Our water-sports brand wants its own hand-held underwater scooter with two ducted thrusters, to tow snorkellers and recreational divers.
A contract manufacturer will build it, 10,000 a year. Please design it to these needs.

1. Pull: at least 100 N from rest, and 50 N at 1.6 m/s. Full drive takes 480 W of electrical power.
2. Running time: 0.28 h (17 minutes) at full power on one charge. The battery stays under 160 Wh, so that airlines may accept it, and is changed without tools within a minute.
3. Depth: 40 m, the limit of recreational diving; IP68. Salt water, fresh water and sand.
4. Let go, it floats, even in fresh water with the camera on. Its lift stays under 5 N, so that it doesn't tire a diver's arms.
5. Size without camera: at most 550 mm wide, 250 mm long and 240 mm high. Mass with battery: at most 4 kg.
6. It is held with both hands, in neoprene gloves 90 mm across the fingers. Each grip takes a rearward pull of 150 N.
7. Both thrusters stop when either hand lets go, even if software hangs. A parent can block the controls.
8. Children use it: openings and distances to the blades follow ISO 13857, values for children.
9. It carries the user's action camera, 200 g in its dive housing. The housing has two prongs 3 mm thick at 6.2 mm pitch, with ends 15 mm across and a hole for an M5 screw. The camera tilts through at least 90 degrees by hand.
10. Our service centre can change a motor without destroying a moulded part.

# The design

**What the brief comes down to**

I design for 50 m, a quarter beyond the asked depth, so every dry space sees 0.5 MPa. Each thruster owes 50 N from rest. A grip normally feels about half the total thrust, but must take 150 N. The mass must be matched by displaced water, because the scooter has to float by only a few newtons.

**1. Thrusters at the wing tips, hands between**

Pods set against the body would put the propellers about 204 mm apart. Their jets would leave only 112 mm between them, straight at the swimmer's head and chest, and the grips would have to stand outside. I put the pods at the tips of two drooping wings, 390 mm apart. That leaves about 298 mm between the jets at 500 mm overall width. The grips bridge body and pod, with about 100 mm for a 90 mm glove, and each is held at both ends.

**2. A flooded hull with foam**

A dry hull would be simple to make buoyant, but 0.5 MPa on the body's plan, about 94 x 196 mm, is some 8 kN. I flood the hull and keep only the battery and the electronics box dry. The shells, 3 to 3.5 mm thick and 2.3 mm under the taped panels, then carry handling loads. Seven cores of rigid closed-cell foam give the lift. The foam crushes at 1.5 MPa, three times the pressure at 50 m.

**3. Wet motors, driven direct**

A dry motor needs a shaft seal that works against 5 bar and sand. I let the water in: potted stator, coated magnets, ceramic bearings, stainless shaft.
- Need: 207 W at 3,300 rpm is 207 / 346 = 0.6 N m. The motor is rated for that, with 0.9 N m peak, so no reducer is needed.
- An ideal open propeller of this swept area, 50 cm2, gives (2 x 1000 x 0.005 x 207²)^(1/3) = 75 N at rest. With blade and guard losses I estimate 58 N, and 32 N at 1.8 m/s.
- Thrust goes from the shaft's collar through the rear bearing and motor base to the duct, whose flange presses on three lugs in the pod. The screws don't carry it.
- A 2 mm pin drives the propeller. At peak each end carries 0.9 / (2 x 0.008) = 56 N.
- The motors are alike. Two phases are crossed on the left, so handed propellers turn against each other and their torques cancel.

**4. Keeping fingers from the blades**

The blades sit far back in the duct. The front guard's widest slots narrow to 8.5 mm, with the blades 80 mm behind the rings' front edges, just what the standard asks for. A finer front grille would choke the inlet. The rear has less depth, so its slots are 5 mm, with the blades 20 mm inside. The motor's smooth outer ring turns nearer the front, 1 mm inside its nacelle's outline.

**5. Twelve cells**

480 W x 0.28 h asks for 134 Wh. Twelve 18650 cells of 3.13 Ah give 21.6 V x 6.26 Ah = 135 Wh. Eighteen would exceed the airline limit. Six in series and two in parallel draw 22 A, or 11 A a cell against 20 A allowed; three in series would double the current and quadruple the loss in the same leads.

The pack plugs upward into the electronics box through a round spigot with two O-rings. At 50 m the water pushes it home with 0.5 x 688 mm2 = 344 N, which the lid takes on the socket's mouth, not the contacts. A check valve lets out what the spigot pushes ahead. A hinged cover backs up the pack, and a sprung buckle holds the cover.

**6. The dry box**

The box is PBT-GF30, with ribs and an O-ring under an aluminium lid. Through the lid the power transistors reach the water. Its clear width is about 59 mm, so at 3.42 mm thick the bending stress, clear of the light pipe's hole, is at most 0.75 x 0.5 x (59 / 3.42)² = 112 MPa, against a yield near 190 MPa. Beside that hole it can double, past the yield: before release it must be worked out there and the lid thickened to suit.

**7. Triggers that are the stop**

A switch on a moving stem would need a seal. Here a magnet in each trigger works a potted Hall switch through 4 mm of travel. The supply to the drivers' gates passes a transistor that conducts only while both switches are closed. Letting go of either stops both motors, whatever the software does. A slider behind each trigger blocks it.

**8. Grips**

Front and rear halves close round a tongue on the pod and a lug on the belly. If the whole 150 N acts at the outer screw, the ABS tongue (18 x 4 mm, 8.9 mm out from the pod) sees 150 x 8.9 / 48 = 28 MPa, against a yield near 40 MPa. The wing stands about 36 mm above the grip, which leaves room for gloved fingers.

**9. Camera**

Three prongs on the nose take the housing's two. An M5 thumbscrew clamps them against a nut that the right prong keeps from turning. The camera hangs below the pivot and still clears the ground when the scooter stands on its pods.

**Making it, at 10,000 a year**
- Shells, panels and triggers: ABS, injection moulded. Slides form the pods' bores in the lower shell.
- Belly, guards, grips and cover: PC-ABS, moulded, for toughness.
- Ducts and propellers: PA6-GF30, moulded, for stiffness.
- Buckle and lock sliders: acetal, moulded, because they slide or flex.
- Battery case and lid: flame-retardant PBT-GF30. The lid's O-ring grooves are turned after moulding, so no split line crosses a seal.
- Foam cores: foamed in moulds to a closed skin.
- Motor bases, rotor hubs and shafts: turned. Cooling lid: stamped and anodised.
- Bought: stators and magnet rings, 695 bearings, cells, protection board, connectors, valves, O-rings and screws.

**Wires**
- Three 1.5 mm2 phase wires run through each wing and a grooved strut to the motor, with a sealed plug on the way. The plug passes a keyhole in the duct, so the motor comes out with it on.
- A three-core lead runs from each grip through the belly to the box. No cable is outside.

**Assembly and service**
1. Build each motor into its duct, fit the propeller, slide the duct into its pod from behind, and add foam sleeve and guards.
2. Screw the closed electronics box to the deck. Lay in the floats and wires.
3. Screw on the upper shell. Tape the panels over its screws, and the centre strip over the lamps' light pipe.
4. Screw on the belly with its floats, then the grips, connecting their leads through the empty battery bay.
5. Push in the battery, pin on cover and buckle, and hang the camera.

To change a motor, peel off the panels, lift the upper shell, part the plug, unscrew both guards and draw the thruster out aft.

**Check against the brief**
1. Pull: to be tested; estimated 116 N at rest and 64 N at 1.8 m/s. Power: met at 21.6 V, 480 W, but not late in the charge: 3,300 rpm needs over 3,300 / 170 = 19.4 V, or 3.2 V from each of six cells. The pack proposed below must cure that with seven in series.
2. Running time: missed. Nominal capacity gives just 135 / 480 = 0.28 h; the cells' own losses of up to 36 W cut that to 135 / 516 = 0.26 h, and cold and ageing take more. Before release the pack must grow to fourteen of these cells, 14 x 3.6 x 3.13 = 158 Wh, for 158 / 516 = 0.31 h, with case, belly, electronics and foam matched to it; a full-power run in cold water must show that this is enough. The model still has the twelve-cell pack and the parts matched to it. Battery: met, 135 Wh. Change within a minute: to be tested. Pulling the pack out may take about 60 N, hence its cord loop, and the socket must be rinsed and dried first.
3. 40 m and IP68: to be tested under pressure. Salt water and sand: to be tested on the wet motors. The 304 stainless springs pit in the sea and must become 316.
4. Floating: to be tested. I estimate 1.5 N of lift, 0.2 N less at 50 m, and the camera takes roughly 0.6 N more. That is a thin margin, so foam density must be controlled. The sea, 2.5% denser, adds about 0.9 N: 2.4 N, under the 5 N allowed.
5. Size: met, 500 x 228 x 209 mm. Mass: met, 3.5 kg.
6. Glove room: met, about 100 mm, or 93 mm up to the right grip's lanyard eye. 150 N: the tongue holds by calculation, once its root, drawn sharp, has a fillet; the rest of the grip is to be tested, above all the front half, weakened by the trigger's opening.
7. Stop: the circuit provides for it; to be tested on the built boards. Lock: the sliders block both triggers, but a child can push them back. Whether that is enough is yours to say; if not, they need a key.
8. ISO 13857: to be tested. The distances are 80 mm in front and 20 mm behind, with nothing to spare at the blades' roots. The shaft's 0.2 mm end play alone can break the rear limit, so the guards must move outward.
9. Camera: met, -5 to 155 degrees.
10. Motor change: met, with new tape. Opening the electronics is harder, because the crown's foam is bonded to the lid.

design.py (build123d, millimetres) builds the pieces and their assembly, and ends with product, the parts list, where each made piece names the folder of its shop programs. Its other words: bodies: what moves as one, the first standing still; joins: how the copies of a body hold; joints: a tree, each at 0 in the pose drawn; after: joints that move first; holds_by: the pair that keeps a setting, or hand, or load; lifted: off the floor for this move; stops: copies that meet at the end of a range; followers: pushed along until they touch; springs: their two ends; cables: drawn only; order: each copy with the way it comes from, and how far; show: about six seconds of the product at work; comes_out: pulls right out; limbs: a latch, tab or flap that bends as part of its piece; yearly: how many are made in a year; spec: the ratings, loads, sizes and flows of such a product; drives: what moves each axis; tools: tool points with their payload; balances: it walks, flies, swims or balances. Part 1 of 3:

FILE: design.py
"""Hand-held underwater scooter with two ducted thrusters. The nose points to -y."""

import math
from bisect import bisect
from functools import cache
from itertools import accumulate, product as grid

from build123d import *


SIDES = (1, -1)
draft, fine_draft = 0.7, 0.55

# Hull
span, height = 500, 209
wall, shell_wall = 3, 3.5
pod_r, pod_bore_r = 55, 51.8
pod_x, pod_z = span / 2 - pod_r, pod_r
pod_front, pod_waist, pod_rear = 2, 70, 104
droop, lead_sweep = 24, 13
wing_above, wing_below, wing_crown = 21, 23, 4
wing_tip, tip_round = 229, 26
lead_at_pod, lead_round = 11, {1: 21, -1: 15}
pod_blend, pod_blend_run = 3.2, 5
trail_y, trail_round = 101, 14
nose_y, nose_round, body_half = -55, 48, 47
tail_y, tail_round = 141, 42
crown_narrows, crown_shortens = 15, 14
seam_z, seam_bend = 165, 16
deck_z, keel_z, chin = 134, 30, 85
blend, root_blend, lean = 12, 22, 0.03
stations = (0, 8, 16, 23, 29, 34, 38, 42, 46, 50, 54, 59, 65, 73, 84, 97, 111, 125, 138, 150, 161, 171, 180, 188, pod_x)
fall = math.tan(math.radians(droop))
wing_top_at_pod = pod_z + (pod_r + wing_crown) / math.cos(math.radians(droop))
seam_x = pod_x - (seam_z - wing_top_at_pod + wing_above) / fall

# Panels and strip
recess, trim_proud, glue_gap = 1.2, 0.2, 0.1
panel_rib_pitch, panel_rib_h = 2.4, 0.2
panel_corners = [(39, -15, 17), (205, 22, 2), (200, 93, 4), (39, 93, 4)]
strip_corners = [(-23, -20, 2), (0, -41, 26), (23, -20, 2), (23, 108, 10), (-23, 108, 10)]

# Self-tapping screws: pilot, clearance hole, boss, well for the head
pilot, clear, boss_d, well_d = 2.3, 3.2, 6.4, 6.6
small_pilot, small_clear, small_boss_d, small_well_d = 1.7, 2.5, 4.6, 4.8
screw_floor = 2.5
shell_screws = [(72, 7), (72, 80), (148, 19), (160, 80)]
lead_tabs, trail_tabs = (60, 110), (70, 120, 160)
nose_screw = (24, -41)
tail_screw = (20, 127.5)
air_vent = (8, 123)  # lets the hull flood up over the cooling lid
float_root, float_tip, float_above, float_below, float_margin, float_play = 45.5, pod_x - 3, 16.2, 17.8, 4.4, 0.3

# Thruster, along its axis from the mouth; angle 0 is up
spokes, spoke_w, guard_rings = 6, 2.2, (30.5, 41)
dome_r, dome_z, dome_h, nacelle_r = 16, 5, 13, 21.5
nacelle_z, duct_front, strut_z, guard_rear = 8, 14, 34, 118
throat_r, duct_wall, flange_t = 45.6, 1.8, 3
screw_angles, strut_angles = (60, 180, 300), (0, 120, 240)
hub_screw_r, motor_screw_r, lug_screw_r = 18.7, 12.5, 50.8
pip_d, pip_h = 3.4, 1.2
rear_slot, rear_ring_w, rear_rings, rear_spokes = 5, 1.6, 3, 9  # ISO 13857 for children: slots under 6, the blades 20 or more behind them
base_d, base_t, tube_d, tube_step_d, tube_l = 41, 5, 15.96, 17.4, 39
bearing_seat_d, bearing_w, bearing_lip_d, shaft_d = 12.99, 4, 11.4, 5  # bearing 695, 5 x 13 x 4, in an N7 seat
wire_r, wire_notch_r, wire_notch_w = 13.7, 11.7, 5
stator_d, stator_l, stator_z = 34.6, 32, 40
ring_d, ring_bore, ring_seat_d, ring_z, ring_l = 41, 35.6, 39, 41, 37
collar_z, collar_d, collar_l, relief_d, end_play = strut_z + tube_l, 7, 1.5, 4.7, 0.2
hub_z, hub_flange, hub_boss, hub_l, hub_boss_d = collar_z + collar_l, 3.5, 5.5, 13.5, 12
hub_seat_d, hub_hole_d = ring_seat_d - 0.04, 6
drive_pin_z, drive_pin_d, drive_pin_l, shaft_hole_d = hub_z + 9.5, 2, 20, 2.2
shaft_z, shaft_l, tail_d, thread_l, thread_pitch = 31, 69, shaft_d - 0.03, 10.5, 0.8
clip_groove_d, clip_groove_w, clip_t = 4, 0.8, 0.7  # DIN 6799
clip_groove_z = strut_z - end_play - clip_t + clip_groove_w  # its rear wall
prop_r, prop_hub_r, prop_pitch, blades = 45, 20.6, 78, 4
prop_z, prop_l, prop_web = hub_z + 6, 21, 3
blade_rows = [(16, 9, 3.2), (26, 11.5, 2.8), (36, 13.5, 2.2), (46, 13, 1.6)]  # radius, half width, thickness

# Grips: along the grip from the belly, across it, and toward the nose
grip_x, grip_z, grip_droop = 46, 87, 21
grip_half, grip_deep, grip_round, grip_wall = 13.5, 14.5, 11, 2.5
spine_half, spine_deep, spine_round = 6.5, grip_deep + 2.5, 5
trigger_at, trigger_l, trigger_w, trigger_face = 26.5, 33, 17, 22
trigger_seat, trigger_flange, trigger_travel, inner_stop_at = 7, 1.5, 4, 13.5
inner_screw_at, middle_screw_at, middle_screw_off, outer_screw_at = 8.5, 52, 7.4, 92
sensor_at, sensor_z, sensor_size, sensor_t, magnet_at = 38.5, -3.8, (12, 17), 1, 36.5
middle_stop_at, outer_stop_at, stop_t = *(sensor_at + s * (sensor_size[0] / 2 + 1.7) for s in (-1, 1)), 1.4  # these two also wall the sensor's pocket
knob_at, lock_travel, lock_w, detent_at = 66, 5, 6, 75
flare_x, flare = 142, 5
eye_at, eye_off, eye_d, eye_hole, eye_t = 90, 17.5, 9, 4, 3.5  # for a lanyard, on the right grip
lug_front, lug_rear, tongue_t, tongue_half = 0.8, -7, 4, 9
lead_hole_z, lead_hole_y, lead_across = 95, 72, 7
lead_x, rib_notch_z, bulkhead_notch_z, notch_deep, lead_loop_z = 38.8, 110, 100, 6, 81  # the leads' way through the belly
reach_half, reach_z, reach_y = 32, 99, 8  # room for the fingers from the empty battery bay to the leads' plugs

# Camera joint: the action-camera standard, prongs 3 thick with ends 15 across, M5
pivot_y, pivot_z, prong_r, prong_t, prong_pitch = -69, 84.5, 7.5, 3, 6.2
prong_root_z, nut_boss_x = 99, 11.6

# Battery cover and its buckle
cover_z, cover_y, cover_lean, cover_gap, cover_swing = 64, 26.5, 0.1, 0.3, 160
hinge_y, hinge_z, knuckle_r, knuckle_half, cheek_t = 23, 31.5, 3.2, 7.5, 3.2
buckle_y, buckle_z, buckle_swing, pad_y, spring_seat_y, buckle_spring_z = 145, 92, 11, 140.3, 139, 103
heel_z = 81
pin_d, pin_hole_d, pin_grip = 3, 3.2, 2 * (knuckle_half + cheek_t) + 0.9
pin_groove_d, pin_clip_t = 2.3, 0.6  # DIN 6799

# Electronics box, from the middle of its underside
box_y, box_z = 49, deck_z + wall
box_w, box_l, box_r, box_h, box_wall, box_floor = 65, 143, 23.5, 37, 3.5, 3.5
seal_w, seal_l, seal_r, cord = 64.8, 142.8, 23.4, 2
lid_t, ear_r, lid_hole_d = 3.42, 5.3, 3.5
lid_screws = [*grid((38.5, -38.5), (-42, -14, 14, 42)), (0, -77.5), (0, 77.5)]
box_screws = [p for p in lid_screws if abs(p[1]) == 42]
socket_y, socket_d, socket_mouth, socket_roof = 46, 29.6, -7, 10
drain_z, drain_d, drain_l, drain_boss_w, rear_post_z = 6.8, 6, 10, 9.5, 22  # M6, from the socket out through the rear wall
drain_deep = box_l / 2 - socket_y - socket_d / 2 + 1.5
gland_d, gland_z, small_gland_d, small_gland_at = 14, 20, 6, (21, -28)  # M14 x 1 and M6 x 0.5
fitting_head, fitting_flat, fitting_cord, groove_w, groove_deep = 2.5, 0.4, 1.5, 1.95, 1.15
gland_l, socket_l, pipe_l = box_wall + 4, box_floor + 2.5, lid_t + 2.5  # threaded shanks
floor_ribs = (-41, -17.5, -9, 9, 23)
board_t, thermal_gap, thermal_pad_t = 1.6, 2.5, 3
control_size, control_y, control_z, control_holes = (52, 42), -45, 20, [(-20, 4), (20, 4), (0, -16)]
driver_size, driver_x, driver_y, driver_holes = (27, 60), 14.5, 9, [(0, -26.5), (0, 26.5)]
driver_z = box_h - thermal_gap
phase_pads, supply_pad, signal_plug, signal_plug_y = (-14, -9, -4), (6.5, 26), (8, -26), 9  # on the boards
trigger_plug, board_notch = (12.5, 17), (18, 13.5)  # on the control board
lamp_y, lamp_d = -34, 4
plug_w, plug_l, plug_pitch, pin_cup_d, pin_cup_l, male_l, female_l = 15.8, 8.2, 7.2, 3.5, 4.5, 16, 8.5  # XT60
plug_gap, plug_play, plug_shoulder, plug_window = 0.8, 0.1, 2.5, (12.4, 6)  # the mated housings stay apart, so that the lid is the battery's stop
supply_plug_size, supply_pitch, supply_plug_z = (10.2, 5.2, 20), 5, {1: 19.6, -1: 30.1}  # XT30, plug and socket

# Battery, from the middle of its underside: 6 in series, 2 in parallel, 21.6 V, 6.3 Ah
battery_y, battery_z, battery_play, guide_top = 72.5, 42, 0.8, cover_z + 20
cell_d, cell_l, cell_pitch, strip_t = 18.4, 65, 19.6, 0.3  # 18650
case_w, case_l, case_r, case_h, case_wall, case_lid = 67.6, 87.2, 14.2, 84, 3.5, 4
case_foot_r, case_ledge, plenum = 7, 1, 2  # the plenum is the free room under the lower strips
case_rim, case_groove, skirt_play, skirt_t, skirt_h = 2.1, 2.7, 0.15, 3, 6  # the lid's O-ring is squeezed 22%
case_screws, case_boss_d, case_boss_h = list(grid((31.3, -31.3), (41.1, -41.1))), 5, 10
valve_y, valve_d, valve_l = -22.5, 8, case_lid + 2.5  # M8 x 0.75
loop_eye_z, loop_eye_d, loop_eye_t, loop_cord, loop_size = -3.8, 4, 4, 3, (24, 48, 9)
cell_bay_d = 18.65  # takes an 18650 at its largest, 18.6
holder_r, holder_h, tray_t, tray_play, chimney_d, chimney_wall = 10.5, 4, 3, 0.15, 8.8, 1.1
cell_z = case_wall + plenum + strip_t
cells_top = cell_z + cell_l
tray_z, chimney_top, potting_top = cell_z + 1.5, cells_top - 2 - holder_h, cells_top - 4 - holder_h
chimneys = [(x * cell_pitch / 2, y * cell_pitch) for x, y in ((-1, 1), (-1, -1), (1, 1))]  # one beside each pair of cells that stands head down
floor_posts = [p for p in grid((-cell_pitch / 2, cell_pitch / 2), (-cell_pitch, 0, cell_pitch)) if p not in chimneys]
spigot_y = box_y + socket_y - battery_y
spigot_d, spigot_root_d, spigot_bore, spigot_h, spigot_lead = socket_d - 0.4, socket_d + 0.5, 21.6, 11.2, (0.5, 1.2)
spigot_seals, spigot_groove_d, spigot_groove_w = (4, 8.1), 26.5, 2.7  # above the lid; O-rings 26 x 2, squeezed 21 to 22%
lid_top_z = case_h + case_lid
battery_plug_z = lid_top_z + spigot_h - female_l  # its shoulder
box_plug_z = socket_mouth + spigot_h + plug_gap + male_l  # its shoulder, in the box

# Wires
phase_d, lead_d, power_d = 2.4, 2.5, 3.4
phase_gap, strut_wire_z = 2.8, 21.2
balance_d, ribbon_t = 1.2, 1.2
motor_plug_d, motor_plug_l, motor_plug_x = 12, 44, 120
lead_plug_d, lead_plug_l, lead_thread_d, lead_thread_l = 6.5, 27, 5, 5  # M5 x 0.5 circular connector


# Plain solids that the features are made of


def turned(*profile):
    """Points (radius, z) turned about Z."""
    return Solid.revolve(Face(Wire.make_polygon([(r, 0, z) for r, z in profile])), 360, Axis.Z)


def rod(start, end, d, taper=0.0):
    """A round of diameter d at its start, narrowing by taper degrees toward its end."""
    way = Vector(end) - Vector(start)
    at, less = Plane(start, z_dir=way), way.length * math.tan(math.radians(taper))
    return Solid.make_cone(d / 2, d / 2 - less, way.length, at) if taper else Solid.make_cylinder(d / 2, way.length, at)


def post(at, z0, z1, d, taper=0.0):
    return rod((*at, z0), (*at, z1), d, taper)


def brick(xs, ys, zs):
    return Solid.make_box(*(abs(b - a) for a, b in (xs, ys, zs)), Plane((min(xs), min(ys), min(zs))))


def prism(plane, corners, start, end):
    """Corners (u, v) or (u, v, radius) in a plane, drawn from start to end along its normal."""
    face = Face(Wire.make_polygon([(*c[:2], start) for c in corners]))
    for u, v, radius in (c for c in corners if len(c) > 2):
        face = face.fillet_2d(radius, [face.vertices().sort_by_distance((u, v, start))[0]])
    return Solid.extrude(plane * face, plane.z_dir * (end - start))


def slab(w, l, r, z0, z1, taper=0.0, at=(0, 0)):
    """A rounded rectangle, w by l at z0, narrowing by taper degrees toward z1."""
    with BuildPart() as block:
        with BuildSketch(Plane((*at, z0), (1, 0, 0), (0, 0, 1 if z1 > z0 else -1))):
            RectangleRounded(w, l, r)
        extrude(amount=abs(z1 - z0), taper=taper)
    return block.solid()


def rib(a, b, root, z0, z1, taper=draft):
    """A drafted wall from a to b, as thick as root at z0."""
    way, less = Vector(b) - Vector(a), abs(z1 - z0) * math.tan(math.radians(taper))
    across = way.cross(Vector(0, 0, z1 - z0)).normalized()
    return Solid.make_wedge(way.length, abs(z1 - z0), root, less, less, way.length - less, root - less, Plane(Vector(*a, z0) - across * root / 2, way, across))


def pilot_hole(at, mouth, end, d=pilot):
    """A cored hole for a self-tapping screw."""
    return post(at, mouth, end, d + 0.1, fine_draft)


def polar(r, angle):
    return r * math.cos(math.radians(angle)), r * math.sin(math.radians(angle))


def both(*places):
    return [(s * x, y) for x, y in places for s in SIDES]


def drafted(r, run):
    return r + run * math.tan(math.radians(draft))


# The skin: a round-nosed body and two drooping wings, blended. Each form is 0 on its surface and negative inside.
# half is 1 above the seam of the two shells and -1 below it.


def ease(v, k):
    """0 up to -k, v from k on, and a parabola between."""
    return max(v, 0) if abs(v) >= k else (v + k) ** 2 / (4 * k)


def seam(x):
    return seam_z - fall * ease(abs(x) - seam_x, seam_bend)


def lead(x):
    return lead_at_pod - (pod_x - abs(x)) * math.tan(math.radians(lead_sweep))


def near_pod(x, z):
    """How far the wing swells where it runs into its pod."""
    return pod_blend * math.exp((2 - ease(math.hypot(abs(x) - pod_x, z - pod_z) - pod_r + 2, 3)) / pod_blend_run)


def wing_form(x, y, z, half):
    rise = half * (z - seam(x))
    thick = wing_above - 5 * (max(abs(x) - wing_tip + tip_round, 0) / tip_round) ** 2 if half > 0 else wing_below - 0.7 * lean * abs(y - pod_waist)
    along = max(1 + (lead(math.hypot(x, 6)) - near_pod(x, max(z, seam(x))) - y) / lead_round[half], 1 + (y - trail_y) / trail_round, 0)
    return 20 * (math.hypot(along, max(rise, 0) / (thick + 1.5 * near_pod(x, z) * (half < 0))) - 1) + lean * rise


def body_form(x, y, z, half):
    up, down = max(z - seam_z, 0) / (height + 1 - seam_z) * (half > 0), max(deck_z - z, 0) / (deck_z + 4 - keel_z)
    along = max(1 + (nose_y + chin * down**3 - y) / nose_round, 1 + (y - tail_y + crown_shortens * min(up, 1) ** 2) / tail_round, 0)
    full = math.hypot(x / (body_half - crown_narrows * min(up, 1) ** 2), along, up)
    return body_half * ((full**2.5 + down**7) ** 0.4 - 1) + lean * half * (z - seam_z)


def shell_form(x, y, z, half):
    wing, body = wing_form(x, y, z, half), body_form(x, y, z, half) + ease(deck_z - 12 - z, 10) ** 2 / 10
    at_edges = (1 - math.exp(-(((y - 45) / 60) ** 2))) * math.exp(-(((z - seam_z) / 22) ** 2))
    return wing - ease(wing - body, blend + root_blend * at_edges)


def section(form, half, centre, u, v, turn, count, inset):
    """Points at even steps along a form, inset deep in its wall, round a centre in the plane of u and v."""

    def inside(x, y, z):
        here = form(x, y, z, half)
        steep = math.hypot(form(x + 0.1, y, z, half) - here, form(x, y + 0.1, z, half) - here, form(x, y, z + 0.1, half) - here) * 10 if inset else 0
        return here + inset * steep < 0

    def hit(share):
        way, near, far = u * math.cos(turn * share) + v * math.sin(turn * share), 0, 3
        ray = list(zip(centre, way))
        for _ in range(19):
            t = (near + far) / 2
            near, far = (t, far) if inside(*(c + t * w for c, w in ray)) else (near, t)
        return centre + way * t

    fine = [hit(k / 60) for k in range(61)]
    run, points = [0, *accumulate((b - a).length for a, b in zip(fine, fine[1:]))], []
    for k in range(count + 1):
        i = min(bisect(run, s := run[-1] * k / count), 60) - 1
        points.append(hit((i + (s - run[i]) / (run[i + 1] - run[i])) / 60))
    return points


@cache
def shell_body(half, inset=0):
    """One half of wings and body, lofted from tip to tip, a little past the seam. Under the wing roots the sections fan out."""
    end, rows = (wing_tip if half > 0 else pod_x) + inset, []
    for x in (x + (end - pod_x) * (x / pod_x) ** 3 for x in stations):
        fan = math.radians(x * math.exp(0.5 - 0.5 * (x / 32) ** 2)) * (half < 0)
        way = Vector(math.sin(fan), 0, half * math.cos(fan))
        rows.append(section(shell_form, half, Vector(x, 55, seam(x)) - way * (3 + inset), Vector(0, 70, 0), way * 25, math.pi, 36, inset))
    rows = [[Vector(-p.X, p.Y, p.Z) for p in row] for row in rows[:0:-1]] + rows
    return Solid.make_loft([Wire([Edge.make_spline(row, parameters=list(range(37))), Edge.make_line(row[-1], row[0])]) for row in rows])


@cache
def belly_body(inset=0):
    """The body below the deck, lofted down to its flat keel."""
    rows = []
    for k in range(19):
        down = math.sin(1.3 * k / 18) / math.sin(1.3)
        z = (deck_z + 4 + inset) * (1 - down) + (keel_z + inset) * down
        points = section(body_form, -1, Vector(0, 82, z), Vector(0, 100, 0), Vector(45, 0, 0), 2 * math.pi, 48, inset)
        rows.append(Wire([Edge.make_spline(points[:-1], periodic=True, parameters=list(range(49)))]))
    return Solid.make_loft(rows)


@cache
def above_seam():
    inner, outer, far = seam_x - seam_bend, seam_x + seam_bend, 300
    with BuildPart() as room:
        with BuildSketch(Plane.XZ):
            with BuildLine():
                for s in SIDES:
                    Bezier((s * inner, seam_z), (s * seam_x, seam_z), (s * outer, seam(outer)))
                Line((-inner, seam_z), (inner, seam_z))
                Polyline((outer, seam(outer)), (far, seam(far)), (far, far), (-far, far), (-far, seam(far)), (-outer, seam(outer)))
            make_face()
        extrude(amount=far, both=True)
    return room.solid()


def thruster(side):
    """Z runs aft along the propeller's axis, X points up."""
    return Plane((side * pod_x, 0, pod_z), x_dir=(0, 0, 1), z_dir=(0, 1, 0))


def grip(side):
    """X runs outward along the grip, Z points to the nose."""
    along, down = polar(1, grip_droop)
    return Plane((side * grip_x, pod_waist, grip_z), x_dir=(side * along, 0, -down), z_dir=(0, -1, 0))


def on_grip(along, across=0):
    """x and z of a place on the right grip."""
    p = grip(1).from_local_coords((along, across, 0))
    return p.X, p.Z


def pod_body(side, r=pod_r, ends=(pod_front, pod_rear), way=-1):
    """The pod's barrel; with way = 1 a bore, which is narrowest at the waist."""
    return thruster(side) * Rot(0, 0, 210) * turned((0, ends[0]), *((drafted(r, way * abs(z - pod_waist)), z) for z in (ends[0], pod_waist, ends[1])), (0, ends[1]))


def pod_bore(side):
    return pod_body(side, pod_bore_r, (pod_front - 1, pod_rear + 1), 1)


def outline(corners, side=1, less=0.0):
    """The plan of a panel, drawn through the upper shell."""
    xs, ys = (sum(c[k] for c in corners) / len(corners) for k in (0, 1))
    return prism(Plane.XY, [(side * (x - math.copysign(less, x - xs)), y - math.copysign(less, y - ys), r) for x, y, r in corners], pod_z, height + 9)


def wire_slot(side, grow=0):
    """Wide enough for the motor's plug."""
    return slab(*[motor_plug_d + 0.6 + 2 * grow] * 2, 2 + grow, pod_z + 49, pod_z + pod_r + 2, -3, (side * (pod_x - 3.5), strut_wire_z + 0.5))


def cover_room(gap=0.0):
    """What the battery cover takes of the belly."""
    top, front = cover_z - gap, cover_y + gap
    return prism(Plane.YZ, [(front, top), (tail_y + 50, top), (tail_y + 50, 0), (front - cover_lean * top, 0)], -90, 90)


def shell_screw_z(x):
    return round(seam(x) - 6)


# Hull


def make_upper_shell():
    wells = [((x, y), shell_screw_z(x)) for x, y in both(*shell_screws)]
    with BuildPart() as columns:
        add([post(at, z, height, well_d + 3.6, -1) for at, z in wells])
        add(above_seam() - shell_body(1, 2.1), mode=Mode.SUBTRACT)
    with BuildPart() as recesses:
        add([outline(strip_corners), *(outline(panel_corners, s) for s in SIDES)])
        add(shell_body(1, recess), mode=Mode.SUBTRACT)
    with BuildPart() as shell:
        add(shell_body(1))
        add(above_seam(), mode=Mode.INTERSECT)
        add(shell_body(1, shell_wall), mode=Mode.SUBTRACT)
        add([pod_body(s, pod_r + 0.1) for s in SIDES], mode=Mode.SUBTRACT)
        add(recesses.part, mode=Mode.SUBTRACT)
        add(columns.part)
        add([post(at, z + screw_floor, height, well_d, -1) for at, z in wells], mode=Mode.SUBTRACT)
        add([post(at, z - 1, z + screw_floor + 1, clear) for at, z in wells], mode=Mode.SUBTRACT)
        add(post((0, box_y + lamp_y), seam_z, height + 1, lamp_d + 1), mode=Mode.SUBTRACT)
        add([post(at, seam_z, height, 3) for at in both(air_vent)], mode=Mode.SUBTRACT)
    return shell.part


def skin_z(x, y):
    """The upper shell's height over x, y."""
    low, high = seam(x), height + 1
    for _ in range(19):
        z = (low + high) / 2
        low, high = (z, high) if shell_form(x, y, z, 1) < 0 else (low, z)
    return z


def ribbed_skin(side):
    """The room under a panel's face, whose fine ribs run from front to rear."""
    (x0, y0, _), (x1, y1, _), (_, rear, _), _ = panel_corners
    xs, rows = [x0 + (k - 0.5) * panel_rib_pitch / 2 for k in range(round(2 * (x1 - x0) / panel_rib_pitch) + 2)], []
    for share in ((1 - math.cos(math.pi * k / 14)) / 2 for k in range(15)):
        ys = [(y0 - 0.5 + (y1 - y0) * (x - x0) / (x1 - x0)) * (1 - share) + (rear + 0.5) * share for x in xs]
        ribs = [(side * x, y, skin_z(x, y) + trim_proud + panel_rib_h * (k % 2 - 0.25)) for k, (x, y) in enumerate(zip(xs, ys))]
        rows.append(Wire.make_polygon([*ribs, *((x, y, pod_z + 1) for x, y, _ in (ribs[-1], ribs[0]))]))
    return Solid.make_loft(rows)


def make_panel(side):
    with BuildPart() as panel:
        add(outline(panel_corners, side, 0.2))
        add(shell_body(1, recess - glue_gap), mode=Mode.SUBTRACT)
        add(panel.solids().sort_by(Axis.Z)[-1], mode=Mode.REPLACE)
        add(ribbed_skin(side), mode=Mode.INTERSECT)
    return panel.part


def make_right_panel():
    return make_panel(1)


def make_left_panel():
    return make_panel(-1)


def make_centre_strip():
    with BuildPart() as strip:
        add(outline(strip_corners, 1, 0.2))
        add(shell_body(1, -trim_proud), mode=Mode.INTERSECT)
        add(shell_body(1, recess - glue_gap), mode=Mode.SUBTRACT)
    return strip.part


def rim_tabs():
    """Ribs inside the lower shell's rim, whose tips locate the upper shell: (x, y of the rim, way inward)."""
    return [(s * x, lead(x), 1) for x in lead_tabs for s in SIDES] + [(s * x, trail_y, -1) for x in trail_tabs for s in SIDES] + [(0, nose_y, 1), (0, tail_y, -1)]


def make_lower_shell():
    """Wing undersides, deck and both pod rings in one moulding."""
    deck_screws = both(nose_screw, tail_screw)
    with BuildPart() as fittings:
        add([post((x, y), shell_screw_z(x), pod_z, boss_d - 0.4, -draft) for x, y in both(*shell_screws)])
        for x, y, way in rim_tabs():
            top = seam(x) + 2
            add(rib((x, y + way * 4.5), (x, y + way * 8), 1.4, top, deck_z + 1 if x == 0 else top - 30, -draft))
            add(rib((x, y), (x, y + way * 4.6), 1.3, top - 3.5, deck_z + 1 if x == 0 else top - 30, -draft))
        add(shell_body(-1, wall / 2), mode=Mode.INTERSECT)
    with BuildPart() as room:
        add(shell_body(-1, shell_wall))
        add(brick((-56, 56), (-99, 199), (0, box_z)), mode=Mode.SUBTRACT)
    with BuildPart() as pod_fittings:
        for s in SIDES:
            with BuildPart(mode=Mode.PRIVATE) as lugs:
                add([post(polar(lug_screw_r + 1, a), pod_waist, pod_rear - flange_t, 7, draft) for a in screw_angles])
                add(post((0, 0), pod_waist, pod_rear, 2 * (throat_r + duct_wall + 0.8), -draft), mode=Mode.SUBTRACT)
                add(post((0, 0), pod_waist, pod_rear, 2 * pod_bore_r + 3), mode=Mode.INTERSECT)
            add(thruster(s) * lugs.part)
            add(grip(s) * prism(Plane.XY, [(outer_screw_at - 6, -tongue_half, 4), (outer_screw_at + 20, -tongue_half), (outer_screw_at + 20, tongue_half), (outer_screw_at - 6, tongue_half, 4)], -tongue_t / 2, tongue_t / 2) - pod_body(s, pod_r - 1.5))
    with BuildPart() as shell:
        add(shell_body(-1))
        add([above_seam(), brick((-56, 56), (-99, 199), (0, deck_z))], mode=Mode.SUBTRACT)
        add(room.part, mode=Mode.SUBTRACT)
        add(fittings.part)
        add([pod_body(s) for s in SIDES])
        add([pod_bore(s) for s in SIDES], mode=Mode.SUBTRACT)
        add(pod_fittings.part)
        add([post(at, box_z - 1, box_z + 8, boss_d, draft) for at in deck_screws])
        add([wire_slot(s) for s in SIDES], mode=Mode.SUBTRACT)
        add([pilot_hole((x, y), shell_screw_z(x), shell_screw_z(x) - 12.5) for x, y in both(*shell_screws)], mode=Mode.SUBTRACT)
        add([thruster(s) * pilot_hole(polar(lug_screw_r, a), z, pod_rear - 18, small_pilot) for s in SIDES for a in screw_angles for z in (pod_waist, pod_rear - flange_t)], mode=Mode.SUBTRACT)
        add([grip(s) * post((outer_screw_at, 0), -tongue_t, tongue_t, clear) for s in SIDES], mode=Mode.SUBTRACT)
        add([pilot_hole(at, z, deck_z + 5) for at in deck_screws for z in (deck_z, box_z + 8)], mode=Mode.SUBTRACT)
        add([post((x, box_y + y), deck_z - 1, box_z + 0.5, clear) for x, y in box_screws], mode=Mode.SUBTRACT)
        add([post((x, box_y + y), deck_z - 1, box_z + 1, small_gland_d + 4) for x, y in both(small_gland_at)], mode=Mode.SUBTRACT)
        add(post((0, box_y + socket_y), deck_z - 1, box_z + 1, socket_d + 6.6), mode=Mode.SUBTRACT)
        add(post((0, nose_y + 17), deck_z - 1, box_z + 1, 8), mode=Mode.SUBTRACT)  # vent
    return shell.part


def prong_pockets():
    """The nut's hexagon, the coring of the thick prong and the screw's hole."""
    with BuildPart() as nut:
        with BuildSketch(Plane.YZ.offset(prong_pitch + prong_t / 2 + 0.3)):
            with Locations((pivot_y, pivot_z)):
                RegularPolygon(4.05, 6, major_radius=False)
        extrude(amount=9)
    coring = prism(Plane.YZ, [(pivot_y + 7, pivot_z - 5, 1), (nose_y + 14, pivot_z - 5, 1), (nose_y + 6, pivot_z + 11, 1), (pivot_y + 7, pivot_z + 6.5, 1)], nut_boss_x - 2.8, nut_boss_x + 5)
    return [nut.solid(), coring, rod((-11, pivot_y, pivot_z), (11, pivot_y, pivot_z), 5.3)]


def prongs():
    """Three prongs on the nose, thicker toward their roots; the right one holds the nut."""
    root, grow = nose_y + 19, 0.01
    with BuildPart() as mount:
        with BuildSketch(Plane.YZ):
            with Locations((pivot_y, pivot_z)):
                Circle(prong_r)
            Polygon((pivot_y, pivot_z - prong_r), (root, pivot_z - prong_r - 0.5), (root, prong_root_z + 5), (pivot_y - 3, pivot_z + 6.8), align=None)
        extrude(amount=nut_boss_x + 1, both=True)
        with BuildSketch(Plane.XY.offset(pivot_z)):
            for x0, x1 in [(k * prong_pitch - prong_t / 2, k * prong_pitch + prong_t / 2) for k in (-1, 0)] + [(prong_pitch - prong_t / 2, nut_boss_x)]:
                a, b = -(prong_r + 1) * grow, (root - pivot_y) * grow
                Polygon((x0 - a, pivot_y - prong_r - 1), (x1 + a, pivot_y - prong_r - 1), (x1 + b, root), (x0 - b, root), align=None)
        extrude(amount=30, both=True, mode=Mode.INTERSECT)
        add(belly_body(wall / 2), mode=Mode.SUBTRACT)
        add(prong_pockets(), mode=Mode.SUBTRACT)
    return mount.part


def cheeks(corners, pin, way):
    """Two plates beside the knuckle on a pin, drafted toward way."""
    root, x = Plane(Vector(0, *pin) - Vector(way) * 40, (1, 0, 0), way), knuckle_half + 0.3 + cheek_t / 2
    return [prism(Plane.YZ, corners, -15, 15) & root * rib((s * x, -60), (s * x, 60), 2 * drafted(cheek_t / 2, 40), 0, 50) for s in SIDES]


def pin_holes(pin, d):
    return [rod((s * (knuckle_half - 1), *pin), (s * 15, *pin), d) for s in SIDES]


def lug_holes(side):
    """Pilot and coring of the lug that a grip is screwed to, from the rear."""
    (x, z), rear, front = on_grip(inner_screw_at), pod_waist - lug_rear + 0.5, pod_waist - lug_front - 0.5
    return [rod((side * x, rear, z), (side * x, front, z), pilot + 0.1, fine_draft), Plane.XZ * slab(5, 3.4, 1, -rear, -front, draft, (side * (x - 6), z))]


def lead_hole(side):
    return rod((side * (grip_x - 7), lead_hole_y, lead_hole_z), (side * (grip_x + 2), lead_hole_y, lead_hole_z), 7)


def make_belly():
    """The battery bay, with the camera's prongs, the grips' lugs and the cheeks for cover and buckle.
    The trigger leads are pressed into notches of the front guides and the bulkhead, out of the battery's way. Between these the bulkhead is cut down, to reach their plugs."""
    wells, (lug_x, lug_z) = both(nose_screw, tail_screw), on_grip(inner_screw_at)
    bulkhead_top, guides = bulkhead_notch_z + notch_deep, [(battery_y - cell_pitch, rib_notch_z + notch_deep), (battery_y + cell_pitch, guide_top)]
    with BuildPart() as fittings:
        add([post(at, deck_z, keel_z, well_d + 3.6, -fine_draft) for at in wells])
        add([rib((x, y), (x + x / 3, y + 10), 2.4, deck_z - 0.5, keel_z, -fine_draft) for x, y in both(tail_screw)])
        add(prism(Plane.YZ, [(cover_y - 2.5 - cover_lean * cover_z, 0), (cover_y + 1, 0), (cover_y + 1, cover_z - 1), (cover_y, cover_z), (cover_y - 0.45, bulkhead_top), (cover_y - 2.05, bulkhead_top), (cover_y - 2.5, cover_z)], -body_half, body_half))
        add([rib((s * (case_w / 2 + 1.2), y), (s * body_half, y), 2.2, cover_z - 1, top, fine_draft) for s in SIDES for y, top in guides])
        add([rib((s * lead_x, y - 4), (s * lead_x, y + 4), lead_d, z, deck_z, -1) for s in SIDES for y, z in ((guides[0][0], rib_notch_z), (cover_y, bulkhead_notch_z))], mode=Mode.SUBTRACT)
        add(slab(2 * reach_half, 12, 1, reach_z, deck_z, -3, (0, cover_y)), mode=Mode.SUBTRACT)
        add(rib((0, battery_y + case_l / 2 + 1.2), (0, tail_y), 2.2, cover_z - 1, guide_top))
        add(belly_body(wall / 2), mode=Mode.INTERSECT)
    with BuildPart() as outside:
        add(brick((-knuckle_half - 1, knuckle_half + 1), (tail_y - 6, pad_y), (buckle_spring_z - 6, deck_z - 14)))
        add(brick((-knuckle_half - 1, knuckle_half + 1), (tail_y - 6, spring_seat_y), (heel_z - 2.5, heel_z + 2.5)))
        add(cheeks([(tail_y - 6, buckle_z - 14), (buckle_y + 4.2, buckle_z - 4, 4), (buckle_y + 4.2, buckle_z + 24, 6), (tail_y - 6, deck_z - 1)], (buckle_y, buckle_z), (0, 1, 0)))
        for s in SIDES:
            lug = prism(Plane.XZ, [(s * (grip_x - 5), lug_z - 3.6), (s * (lug_x + 3.3), lug_z - 3.2, 3), (s * (lug_x + 3.3), lug_z + 3.2, 3), (s * (grip_x - 5), lug_z + 3.6)], 0, -2 * pod_waist)
            rear, front = pod_waist - lug_rear, pod_waist - lug_front
            add(lug & prism(Plane.XY, [(s * (lug_x - 20), front - 0.2), (s * (lug_x + 20), front + 0.2), (s * (lug_x + 20), rear - 0.2), (s * (lug_x - 20), rear + 0.2)], 0, height))
        add(belly_body(wall / 2), mode=Mode.SUBTRACT)
    with BuildPart() as belly:
        add(belly_body())
        add([belly_body(wall), brick((-60, 60), (-99, 199), (deck_z, height))], mode=Mode.SUBTRACT)
        add(fittings.part)
        add(cover_room(), mode=Mode.SUBTRACT)
        add([outside.part, prongs()])
        rear = hinge_y + knuckle_r - 0.2
        add(cheeks([(hinge_y - knuckle_r - 5, hinge_z + 9.5), (hinge_y - knuckle_r, hinge_z - knuckle_r, 3), (rear, hinge_z - knuckle_r, 3), (rear + 0.4, cover_z), (rear - 1, cover_z), (hinge_y, hinge_z + 8)], (hinge_y, hinge_z), (0, 0, -1)))
        add(rod((0, spring_seat_y, buckle_spring_z), (0, pad_y + 1, buckle_spring_z), 8.5), mode=Mode.SUBTRACT)
        add([post(at, deck_z - screw_floor, keel_z, well_d, -fine_draft) for at in wells], mode=Mode.SUBTRACT)
        add([post(at, deck_z - screw_floor - 1, deck_z + 1, clear) for at in wells], mode=Mode.SUBTRACT)
        add([hole for pin in ((hinge_y, hinge_z), (buckle_y, buckle_z)) for hole in pin_holes(pin, pin_hole_d)], mode=Mode.SUBTRACT)
        add([hole for s in SIDES for hole in (*lug_holes(s), lead_hole(s))], mode=Mode.SUBTRACT)
    return belly.part


def knuckle_bore():
    return rod((-knuckle_half - 2, hinge_y, hinge_z), (knuckle_half + 2, hinge_y, hinge_z), pin_d + 0.25, -fine_draft)


def make_battery_cover():
    ledge_z = cover_z - cover_gap
    with BuildPart() as pads:
        add([rib((s * 17, battery_y - 28), (s * 17, battery_y + 28), 2, keel_z, battery_z - battery_play) for s in SIDES])
        add(belly_body(wall / 2), mode=Mode.INTERSECT)
    with BuildPart() as outside:
        add(prism(Plane.YZ, [(tail_y - 9, ledge_z - 1.8), (pad_y + 1, ledge_z - 3.2), (pad_y + 1, ledge_z), (tail_y - 9, ledge_z)], -knuckle_half - 2, knuckle_half + 2))
        add(prism(Plane.YZ, [(hinge_y, hinge_z), (hinge_y + knuckle_r - 0.2, hinge_z), (hinge_y + knuckle_r + 0.6, hinge_z + 7), (hinge_y, hinge_z + 7)], -knuckle_half, knuckle_half) & cover_room(cover_gap))
        gusset = prism(Plane.YZ, [(hinge_y + 2, hinge_z - 2), (hinge_y + 14, hinge_z + 3), (hinge_y + 14, hinge_z + 7), (hinge_y + 2, hinge_z + 7)], -knuckle_half, knuckle_half)
        add([gusset & rib((x, hinge_y), (x, hinge_y + 20), 2.2, hinge_z + 8, hinge_z - 4) for x in (-5, 0, 5)])
        add(belly_body(wall / 2), mode=Mode.SUBTRACT)
    with BuildPart() as cover:
        add(belly_body())
        add(cover_room(cover_gap), mode=Mode.INTERSECT)
        add(belly_body(wall), mode=Mode.SUBTRACT)
        add([pads.part, outside.part])
        add(rod((-knuckle_half, hinge_y, hinge_z), (knuckle_half, hinge_y, hinge_z), 2 * knuckle_r))
        add([brick((s * knuckle_half, s * (knuckle_half + cheek_t + 0.7)), (hinge_y - 5, hinge_y + knuckle_r + 1), (hinge_z - 5, hinge_z + 15)) for s in SIDES], mode=Mode.SUBTRACT)
        add(knuckle_bore(), mode=Mode.SUBTRACT)
        add([slab(4, 18, 1.9, keel_z - 1, keel_z + wall + 1, at=(x, battery_y + 3)) for x in (-10, 0, 10)], mode=Mode.SUBTRACT)  # flood slots
    return cover.part


def make_buckle():
    """A sprung rocker round its pin, lying on its inner side: X runs up, Z points aft. Pressing the top lifts the hook.
    The hook's face is square to the line to the pin, so that the cover's load doesn't turn it.
    The heel rests on the belly, so that the closing cover meets the ramp under the hook and pushes it aside."""
    pad, hook, heel, seat = pad_y - buckle_y, cover_z - cover_gap - 3.25 - buckle_z, heel_z - buckle_z, spring_seat_y - buckle_y
    stop = Vector(21, pad).rotate(Axis.Z, buckle_swing)
    with BuildPart() as buckle:
        with BuildSketch(Plane.XZ):
            Polygon((hook - 7.5, 3), (hook - 7.5, 1), (hook - 1.2, -6), (hook + 0.4, -6), (hook, pad + 1.3), (hook + 3.2, pad + 1.3), (hook + 5, -1.3),
                    (heel - 1.6, -0.2), (heel - 1, seat), (heel + 1, seat), (heel + 1.6, 0.1), (-4, 0.5), (4, 2.3), (19.5, 2.3),
                    (stop.X - 1.6, stop.Y + 0.3), (stop.X, stop.Y), (23, 3.5), (22.2, 5), (-4, 4.2), (hook + 4.5, 1.5), (hook + 1.5, -0.8), (hook - 2, -0.8), (hook - 5.8, 3), align=None)
        extrude(amount=knuckle_half, taper=fine_draft)
        add(rod((0, 0, 0), (0, -knuckle_half, 0), 2 * knuckle_r, fine_draft))
        mirror(about=Plane.XZ)
        add(post((buckle_spring_z - buckle_z, 0), 2.5, 0.8, 6, 3))
        add([rod((0, 0, 0), (0, s * 9, 0), pin_d + 0.25, -fine_draft) for s in SIDES], mode=Mode.SUBTRACT)
    return buckle.part


def wing_wire(x):
    """y and z of the middle phase wire on its way through the wing."""
    share = (abs(x) - 72) / (pod_x - 15 - 72)
    return box_y - 4 + share * (strut_wire_z + 5 - box_y), seam(x) + 4 + 6.5 * share


def float_rooms(side):
    """What a wing's float leaves free: the shells' bosses and tabs, and the phase wires' way: a pocket at each end, and a groove which grips their plug."""
    with BuildPart() as groove:
        for x in (float_root - 1, pod_x - 20):
            with BuildSketch(Plane.YZ.offset(side * x)):
                y, z = wing_wire(x)[0], seam_z - fall * (x - seam_x) - (13 if x < 99 else -4)
                Polygon((y - 5.4, z), (y + 5.4, z), (y + 7.4, z + 40), (y - 7.4, z + 40), align=None)
        loft(ruled=True)
    tabs = [rib((x, y - 9), (x, y + 9), 3, seam(x) - 24, height, -1) for x, y, _ in rim_tabs() if side * x > 0]
    pockets = [slab(34, 18, 4, box_z + gland_z - 7, height, -1, (side * float_root, box_y - 1)), slab(44, 50, 4, pod_z, height, -1, (side * float_tip, strut_wire_z - 13))]
    return [groove.solid(), *tabs, *pockets, *(post((side * x, y), seam(x) - 24, height, well_d + 3.6, -1.5) for x, y in shell_screws)]


def make_wing_float(side):
    """Fills the wing, keyed on the shells' bosses."""
    rows = []
    for x, margin in ((float_root, float_margin - 1), (seam_x + seam_bend, float_margin), (float_tip, float_margin)):
        front, rear, top, bottom = lead(x) + margin, trail_y - margin, seam(x) + float_above, seam(x) - float_below
        face = Face(Wire.make_polygon([(side * x, front, bottom + 1.3), (side * x, rear, bottom), (side * x, rear, top), (side * x, front, top)]))
        for y, z, radius in ((front, top, 17), (front, bottom, 14), (rear, top, 13), (rear, bottom, 13)):
            face = face.fillet_2d(radius, [face.vertices().sort_by_distance((side * x, y, z))[0]])
        rows.append(face.outer_wire())
    with BuildPart() as core:
        add(Solid.make_loft(rows, ruled=True))
        add(pod_body(side, pod_r + 1), mode=Mode.SUBTRACT)
        add(float_rooms(side), mode=Mode.SUBTRACT)
    return core.part


def make_right_float():
    return make_wing_float(1)


def make_left_float():
    return make_wing_float(-1)


def crown_rooms(grow=0.0):
    """What the crown's float leaves free from below: the box with a gap over its lid, a channel from the deck's vent, and the light pipe."""
    gap_top, half = box_z + box_h + lid_t + 3 + grow, [(9.5, -110), (9.5, -77), (22, -77), (37, -60.5), (60, -60.5), (60, 110)]
    with BuildPart() as box_room:
        with BuildSketch(Plane((0, box_y, deck_z))):
            Polygon(*((x + grow, y - grow) for x, y in half), *((-x - grow, y - grow) for x, y in half[::-1]), align=None)
        extrude(amount=gap_top - deck_z, taper=1)
    return [box_room.solid(), post((0, box_y + lamp_y), gap_top - 1, height, 9 + 2 * grow, 2)]


def make_crown_float():
    """Fills the crown, and with two legs the bow. It stands on the cooling lid on four feet, so that water passes under it."""
    lid_top, plan = box_z + box_h + lid_t, (84, tail_y - nose_y - 10, 41.5)
    with BuildPart() as core:
        add(slab(*plan, seam_z, height, 1, (0, (nose_y + tail_y) / 2)))
        add(shell_body(1, shell_wall + float_play), mode=Mode.INTERSECT)
        add(slab(*plan, seam_z, box_z + 0.5, 2, (0, (nose_y + tail_y) / 2)))
        add(crown_rooms(), mode=Mode.SUBTRACT)
        add([slab(10, 20, 4, box_z + 9, deck_z, -1, (x, y - 5)) for x, y in both(nose_screw)], mode=Mode.SUBTRACT)  # the deck's bosses
        add([post((x, box_y + y), lid_top + 4, lid_top, 13, 5) for x, y in both((16, -48), (16, 48))])
    return core.part


def nose_rooms():
    """Room for the fingers round the trigger leads' plugs, and pockets for the leads' slack and for the heads of the box's screws."""
    return [slab(3 * body_half, 40, 4, reach_z, height, -1, (0, reach_y + 20)),
            *(slab(50, 30, 4, lead_loop_z - 4, height, -1, (s * (small_gland_at[0] + 19), box_y + small_gland_at[1] + 8)) for s in SIDES),
            *(slab(20, 20, 4, deck_z - 4, deck_z, -2, (x + math.copysign(5, x), box_y + y + 5)) for x, y in box_screws if y < 0)]


def make_nose_float():
    with BuildPart() as core:
        add(belly_body(wall + 0.5))
        add(prism(Plane.YZ, [(-99, 0), (cover_y - 8, 0), (cover_y - 3.2, cover_z), (cover_y - 3, cover_z + 12), (cover_y - 4, deck_z - 0.5), (-99, deck_z - 0.5)], -60, 60), mode=Mode.INTERSECT)
        add([prism(Plane.XY, [(x - 7, y - 20), (x + 7, y - 20), (x + 7, y + 7, 6), (x - 7, y + 7, 6)], 0, height) for x, y in both(nose_screw)], mode=Mode.SUBTRACT)
        add(nose_rooms(), mode=Mode.SUBTRACT)
    return core.part


def tail_rooms():
    """The belly's rear screw wells, and the ribs that tie them to its wall."""
    return [room for x, y in both(tail_screw) for room in (post((x, y), deck_z, cover_z, well_d + 4.6, -fine_draft), rib((x, y), (x + x / 2, y + 15), 4, deck_z, cover_z, -fine_draft))]


def make_tail_float():
    """Behind the battery: it stands on the rear guide, keyed on the screw wells."""
    front = battery_y + case_l / 2 + 2
    with BuildPart() as core:
        add(belly_body(wall + 0.5))
        add(prism(Plane.YZ, [(front + 0.5, guide_top + float_play), (tail_y, guide_top + float_play), (tail_y, deck_z - 0.5), (front, deck_z - 0.5)], -60, 60), mode=Mode.INTERSECT)
        add(tail_rooms(), mode=Mode.SUBTRACT)
    return core.part


# Thruster


def duct_r(z):
    """The duct's bore, which is narrowest behind the struts."""
    return throat_r + abs(z - strut_z) * math.tan(math.radians(fine_draft))


def duct_outer_r(z):
    return throat_r + duct_wall + (z - strut_z) * math.tan(math.radians(fine_draft))


def make_duct():
    """Flow tube, struts and motor nacelle. The motor's plug passes the keyhole in the nacelle's floor; its wires slip up the keyhole's slot and lie in the upright strut."""
    flange_z, floor_z, hole_r = pod_rear - flange_t, strut_z - 3, motor_plug_d / 2 + 0.4
    with BuildPart() as duct:
        add(turned((duct_r(duct_front), duct_front), (duct_outer_r(duct_front), duct_front), (duct_outer_r(flange_z), flange_z), (pod_bore_r, flange_z), (pod_bore_r, pod_rear), (duct_r(pod_rear), pod_rear), (throat_r, strut_z)))
        add(turned((hole_r, floor_z), (nacelle_r - 2.6, floor_z), (nacelle_r - 2.3, nacelle_z), (nacelle_r - 0.3, nacelle_z), (nacelle_r, strut_z), (hole_r, strut_z)))
        add([rib(polar(nacelle_r - 1.5, a), polar(throat_r + 0.8, a), 3.2 if a else 7, strut_z, duct_front) for a in strut_angles])
        add([post(polar(hub_screw_r, a), floor_z + 1, nacelle_z, small_boss_d + 0.4, fine_draft) for a in screw_angles])
        add(rib((nacelle_r - 5, 0), (pod_bore_r, 0), 3.7, nacelle_z - 1, strut_z - 2.6, fine_draft), mode=Mode.SUBTRACT)
        add(slab(wire_r + 5, 3.6, 1.7, floor_z - 1, strut_z + 1, at=((wire_r + 5) / 2, 0)), mode=Mode.SUBTRACT)
        add([pilot_hole(polar(hub_screw_r, a), nacelle_z, nacelle_z + 8.5, small_pilot) for a in screw_angles], mode=Mode.SUBTRACT)
        add([post(polar(hub_screw_r, a), strut_z, nacelle_z + 10.5, 2.4, draft) for a in screw_angles], mode=Mode.SUBTRACT)
        add([post(polar(motor_screw_r, a), floor_z, strut_z, 3.4) for a in screw_angles], mode=Mode.SUBTRACT)
        add([rib(polar(lug_screw_r - small_clear / 2, a), polar(pod_r, a), small_clear, flange_z, pod_rear, 0) for a in screw_angles], mode=Mode.SUBTRACT)
    return duct.part


def make_duct_float():
    """Fills the ring between duct and pod. It is open at the top for the wires, and keyed on the pod's lugs."""
    ends = (duct_front + 0.3, pod_waist + 27)
    with BuildPart() as sleeve:
        add(turned(*((duct_outer_r(z) + 0.2, z) for z in ends), *((drafted(pod_bore_r - 0.2, pod_waist - z), z) for z in ends[::-1])))
        add(rib((throat_r - 5, 0), (pod_r, 0), 24, ends[1] + 1, ends[0] - 1, 1), mode=Mode.SUBTRACT)
        add([rib(polar(throat_r, a), polar(pod_r, a), 8.2, ends[1] + 1, pod_waist - 0.2, 1) for a in screw_angles], mode=Mode.SUBTRACT)
    return sleeve.part


def behind_front_guard():
    return turned((0, dome_z + 3), (duct_r(duct_front) - 1, dome_z + 3), (duct_r(duct_front), duct_front), (pod_r, duct_front), (pod_r, pod_rear), (0, pod_rear))

def make_front_guard():
    """Bell mouth, six spokes, two rings and the hub dome, with a pip between each two screws."""
    lip_r, mouth_r, bore_r = drafted(pod_r, pod_front - pod_waist), pod_bore_r - 0.6, duct_r(duct_front)
    with BuildPart() as bars:
        add([rib(polar(nacelle_r - 1, a), polar(mouth_r, a), spoke_w + 0.3, duct_front, 1.5, 1.5) for a in range(0, 360, 360 // spokes)])
        add([turned((r - 1, nacelle_z), (r - 0.7, 3), (r + 0.7, 3), (r + 1, nacelle_z)) for r in guard_rings])
        add(turned((0, dome_z + 0.2), (nacelle_r, dome_z + 0.2), (pod_bore_r, 0.5), (pod_bore_r - 0.3, 4), (bore_r + 2.6, 7.4), (bore_r + 1, duct_front), (0, duct_front)), mode=Mode.INTERSECT)
        add(behind_front_guard(), mode=Mode.SUBTRACT)
    with BuildPart() as guard:
        with BuildSketch(Plane.XZ):
            with BuildLine():
                Line((lip_r, pod_front), (lip_r - 0.02, 1.2))
                RadiusArc((lip_r - 0.02, 1.2), (lip_r - 1.2, 0), 1.25)
                Line((lip_r - 1.2, 0), (mouth_r, 0))
                ThreePointArc((mouth_r, 0), (bore_r + 1.5, 6.5), (bore_r, duct_front))
                Polyline((bore_r, duct_front), (bore_r + 2, duct_front), (bore_r + 3.6, 7.5), (pod_bore_r + 0.35, 4.5), (pod_bore_r + 0.45, pod_front), (lip_r, pod_front))
            make_face()
            with BuildLine():
                EllipticalCenterArc((0, dome_z), dome_r, dome_h, start_angle=-90, arc_size=90)
                Polyline((dome_r, dome_z), (nacelle_r - 0.4, dome_z), (nacelle_r - 0.3, nacelle_z), (dome_r - 1.9, nacelle_z), (dome_r - 2, dome_z))
                EllipticalCenterArc((0, dome_z), dome_r - 2, dome_h - 2, start_angle=-90, arc_size=90)
                Line((0, dome_z - dome_h), (0, dome_z - dome_h + 2))
            make_face()
        revolve(axis=Axis.Z)
        add(bars.part)
        add([post(polar(hub_screw_r, a), dome_z + 0.5, dome_z - pip_h, pip_d, 10) for a in strut_angles])
        add([post(polar(hub_screw_r, a), dome_z - 0.1, nacelle_z, small_clear) for a in screw_angles], mode=Mode.SUBTRACT)
    return guard.part


def make_rear_guard():
    """The tail ring with its grille; its three screws also hold the duct."""
    lip_r, grille_z, ring_pitch = drafted(pod_r, pod_waist - pod_rear), guard_rear - 5.5, rear_slot + rear_ring_w
    skin = [(lip_r, pod_rear), (lip_r - 0.1, guard_rear - 8.5), (lip_r - 0.8, guard_rear - 5.5), (lip_r - 3, guard_rear - 2), (lip_r - 5.5, guard_rear)]
    rings, hub_r = [throat_r - k * ring_pitch for k in range(1, rear_rings + 1)], throat_r - rear_rings * ring_pitch - rear_slot
    with BuildPart() as seats:
        add([post(polar(lug_screw_r + 0.3, a), pod_rear, guard_rear, small_well_d + 3.2, -draft) for a in screw_angles])
        add(turned((0, pod_rear), *((r - 0.5, z) for r, z in skin), (0, guard_rear)), mode=Mode.INTERSECT)
    with BuildPart() as guard:
        add(turned(*skin, (throat_r, guard_rear), (throat_r + 0.1, guard_rear - 2), (lip_r - 6.4, guard_rear - 2.2), (lip_r - 4.6, guard_rear - 3.4), (lip_r - 2.8, guard_rear - 6.7), (lip_r - 2.2, pod_rear)))
        add(seats.part)
        add([rib(polar(hub_r - 1, a), polar(lip_r - 4.5, a), rear_ring_w + 0.2, guard_rear - 0.01, grille_z, 1.5) & turned((0, pod_rear), (lip_r - 2, guard_rear - 10), (lip_r - 6, guard_rear), (0, guard_rear)) for a in range(0, 360, 360 // rear_spokes)])
        add([turned((r, guard_rear), (r + 0.15, grille_z + 0.5), (r + rear_ring_w - 0.15, grille_z + 0.5), (r + rear_ring_w, guard_rear)) for r in rings])
        add(turned((0, guard_rear), (hub_r, guard_rear), (hub_r - 0.2, grille_z - 0.5), (hub_r - 1.8, grille_z - 0.5), (hub_r - 2, guard_rear - 2), (0, guard_rear - 2)))
        add([post(polar(lug_screw_r, a), pod_rear + 2, guard_rear + 1, small_well_d, -draft) for a in screw_angles], mode=Mode.SUBTRACT)
        add([post(polar(lug_screw_r, a), pod_rear, pod_rear + 3, small_clear) for a in screw_angles], mode=Mode.SUBTRACT)
    return guard.part


def blade_section(r, half_width, thick, hand):
    """A lens across the blade at radius r, on the helix of the pitch."""
    middle, rise, edge = prop_l / 2, hand * half_width * prop_pitch / (2 * math.pi * r), 0.45
    ends = [Vector(r, s * half_width, middle + s * rise) for s in SIDES]
    arcs = [Edge.make_spline([ends[0] + (0, 0, s * edge), Vector(r, 0, middle + s * thick / 2 * math.hypot(1, rise / half_width)), ends[1] + (0, 0, s * edge)], parameters=[0, 1, 2]) for s in SIDES]
    return Wire([*arcs, *(Edge.make_line(p + (0, 0, edge), p - (0, 0, edge)) for p in ends)])


def under_blades(hand):
    """The room between each blade's chords and the hub's front face."""
    rows = []
    for r, half_width, _ in blade_rows:
        wide = half_width + 0.6
        rise = hand * wide * prop_pitch / (2 * math.pi * r)
        rows.append(Wire.make_polygon([(r, wide, prop_l / 2 + rise), (r, -wide, prop_l / 2 - rise), (r, -wide, -1), (r, wide, -1)]))
    room = Solid.make_loft(rows)
    return [room.rotate(Axis.Z, a) for a in range(0, 360, 360 // blades)]


def make_propeller(hand):
    """Four blades on a hub whose closed slot takes the drive pin and keeps it in."""
    web_z, pin_z = hub_z + hub_l - prop_z, drive_pin_z - prop_z
    with BuildPart() as blade:
        add(Solid.make_loft([blade_section(*row, hand) for row in blade_rows]))
        with BuildSketch(Plane.XY):
            Circle(prop_r)
            Rectangle(2 * prop_r, 2 * prop_r, align=(Align.MIN, Align.CENTER), mode=Mode.INTERSECT)
            Circle(prop_hub_r - 1.6, mode=Mode.SUBTRACT)
        extrude(amount=prop_l, mode=Mode.INTERSECT)
    with BuildPart() as propeller:
        add(post((0, 0), 0, prop_l, 2 * prop_hub_r, 1))
        add(under_blades(hand), mode=Mode.SUBTRACT)
        add(post((0, 0), prop_l, 0, 2 * prop_hub_r - 0.9, 1))
        add([blade.solid().rotate(Axis.Z, a) for a in range(0, 360, 360 // blades)])
        add([post((0, 0), web_z, -1, 2 * prop_hub_r - 6, -draft), post((0, 0), web_z + prop_web, prop_l + 1, 2 * prop_hub_r - 6, -draft)], mode=Mode.SUBTRACT)
        add([post((0, 0), web_z + 1, 0, hub_boss_d + 8, draft), rib((-drive_pin_l / 2 - 2.6, 0), (drive_pin_l / 2 + 2.6, 0), drive_pin_d + 3.4, web_z + 1, 0)])
        add(post((0, 0), web_z, -1, hub_boss_d + 0.3, -draft), mode=Mode.SUBTRACT)
        add(rib((-drive_pin_l / 2 - 1, 0), (drive_pin_l / 2 + 1, 0), drive_pin_d + 0.35, -1, pin_z + 2), mode=Mode.SUBTRACT)
        add(post((0, 0), 0, prop_l, shaft_d + 0.2), mode=Mode.SUBTRACT)
    return propeller.part


def make_right_propeller():
    return make_propeller(1)


def make_left_propeller():
    return make_propeller(-1)


def wire_notch(less=0.0):
    """Open to the flange's rim, so that the stator's wires drop in with their plug on."""
    half, inner = wire_notch_w / 2 - less, (wire_notch_r, 0)
    return post(inner, 0, base_t, 2 * half) + brick((wire_notch_r, base_d), (-half, half), (0, base_t))


def make_wire_potting():
    with BuildPart() as resin:
        add(wire_notch(0.02))
        add(post((0, 0), 0, base_t, base_d - 0.8), mode=Mode.INTERSECT)
        add([post((wire_r + x, y), 0, base_t, d) for (x, y), d in phase_holes], mode=Mode.SUBTRACT)
    return resin.part


def make_motor_base():
    """Flange and bearing tube; the stator is bonded on up to the step."""
    seat, lip, step = bearing_seat_d / 2, bearing_lip_d / 2, stator_z - strut_z
    with BuildPart() as base:
        add(turned((seat + 0.3, 0), (base_d / 2 - 0.4, 0), (base_d / 2, 0.4), (base_d / 2, base_t - 0.4), (base_d / 2 - 0.4, base_t), (tube_step_d / 2, base_t), (tube_step_d / 2, step), (tube_d / 2, step), (tube_d / 2, tube_l - 0.5), (tube_d / 2 - 0.5, tube_l),
                   (seat + 0.3, tube_l), (seat, tube_l - 0.3), (seat, tube_l - bearing_w), (lip, tube_l - bearing_w), (lip, bearing_w), (seat, bearing_w), (seat, 0.3)))
        add([post(polar(motor_screw_r, a), 0, base_t, 3) for a in screw_angles], mode=Mode.SUBTRACT)  # M3
        add(wire_notch(), mode=Mode.SUBTRACT)
    return base.part


def make_rotor_hub():
    """Carries the magnet ring and grips the drive pin. It slips over the shaft's tail up to the collar, in retaining compound."""
    seat, bore, boss = hub_seat_d / 2, shaft_d / 2, hub_boss_d / 2
    with BuildPart() as hub:
        add(turned((bore, 0.3), (bore + 0.3, 0), (seat - 0.5, 0), (seat, 0.5), (seat, hub_flange), (ring_d / 2, hub_flange), (ring_d / 2, hub_boss - 0.4), (ring_d / 2 - 0.4, hub_boss),
                   (boss, hub_boss), (boss, hub_l - 0.4), (boss - 0.4, hub_l), (bore + 0.3, hub_l), (bore, hub_l - 0.3)))
        add([post(polar(motor_screw_r, a + 30), 0, hub_l, hub_hole_d) for a in screw_angles], mode=Mode.SUBTRACT)  # flushing holes
        add(rod((-boss - 1, 0, drive_pin_z - hub_z), (boss + 1, 0, drive_pin_z - hub_z), drive_pin_d), mode=Mode.SUBTRACT)
    return hub.part


def make_shaft():
    """A clip groove at the nose, M5 at the tail. The collar takes the thrust to the rear bearing and, with the clip, sets the end play.
    The drive pin has play in its hole here, so the two holes need only agree within 0.1."""
    r, tail, groove, collar = shaft_d / 2, tail_d / 2, clip_groove_z - shaft_z, collar_z - shaft_z
    with BuildPart() as shaft:
        add(turned((0, 0), (r - 0.4, 0), (r, 0.4), (r, collar), (collar_d / 2, collar), (collar_d / 2, collar + collar_l), (tail, collar + collar_l), (tail, shaft_l - 0.6), (tail - 0.6, shaft_l), (0, shaft_l)))
        add([turned((d / 2, z - clip_groove_w), (r + 1, z - clip_groove_w), (r + 1, z), (d / 2, z)) for d, z in ((clip_groove_d, groove), (relief_d, collar))], mode=Mode.SUBTRACT)
        add(rod((-r - 1, 0, drive_pin_z - shaft_z), (r + 1, 0, drive_pin_z - shaft_z), shaft_hole_d), mode=Mode.SUBTRACT)
    return shaft.part


def make_stator():
    """Twelve wound teeth, potted in epoxy."""
    with BuildPart() as stator:
        add(turned((8, 0.3), (8.3, 0), (stator_d / 2 - 0.6, 0), (stator_d / 2, 0.6), (stator_d / 2, stator_l - 0.6), (stator_d / 2 - 0.6, stator_l), (8, stator_l)))
        with BuildSketch(Plane.XY.offset(3)):
            with PolarLocations(stator_d / 2, 12, 15):
                Rectangle(1.2, 1.6)
        extrude(amount=stator_l - 6, mode=Mode.SUBTRACT)
    return stator.part
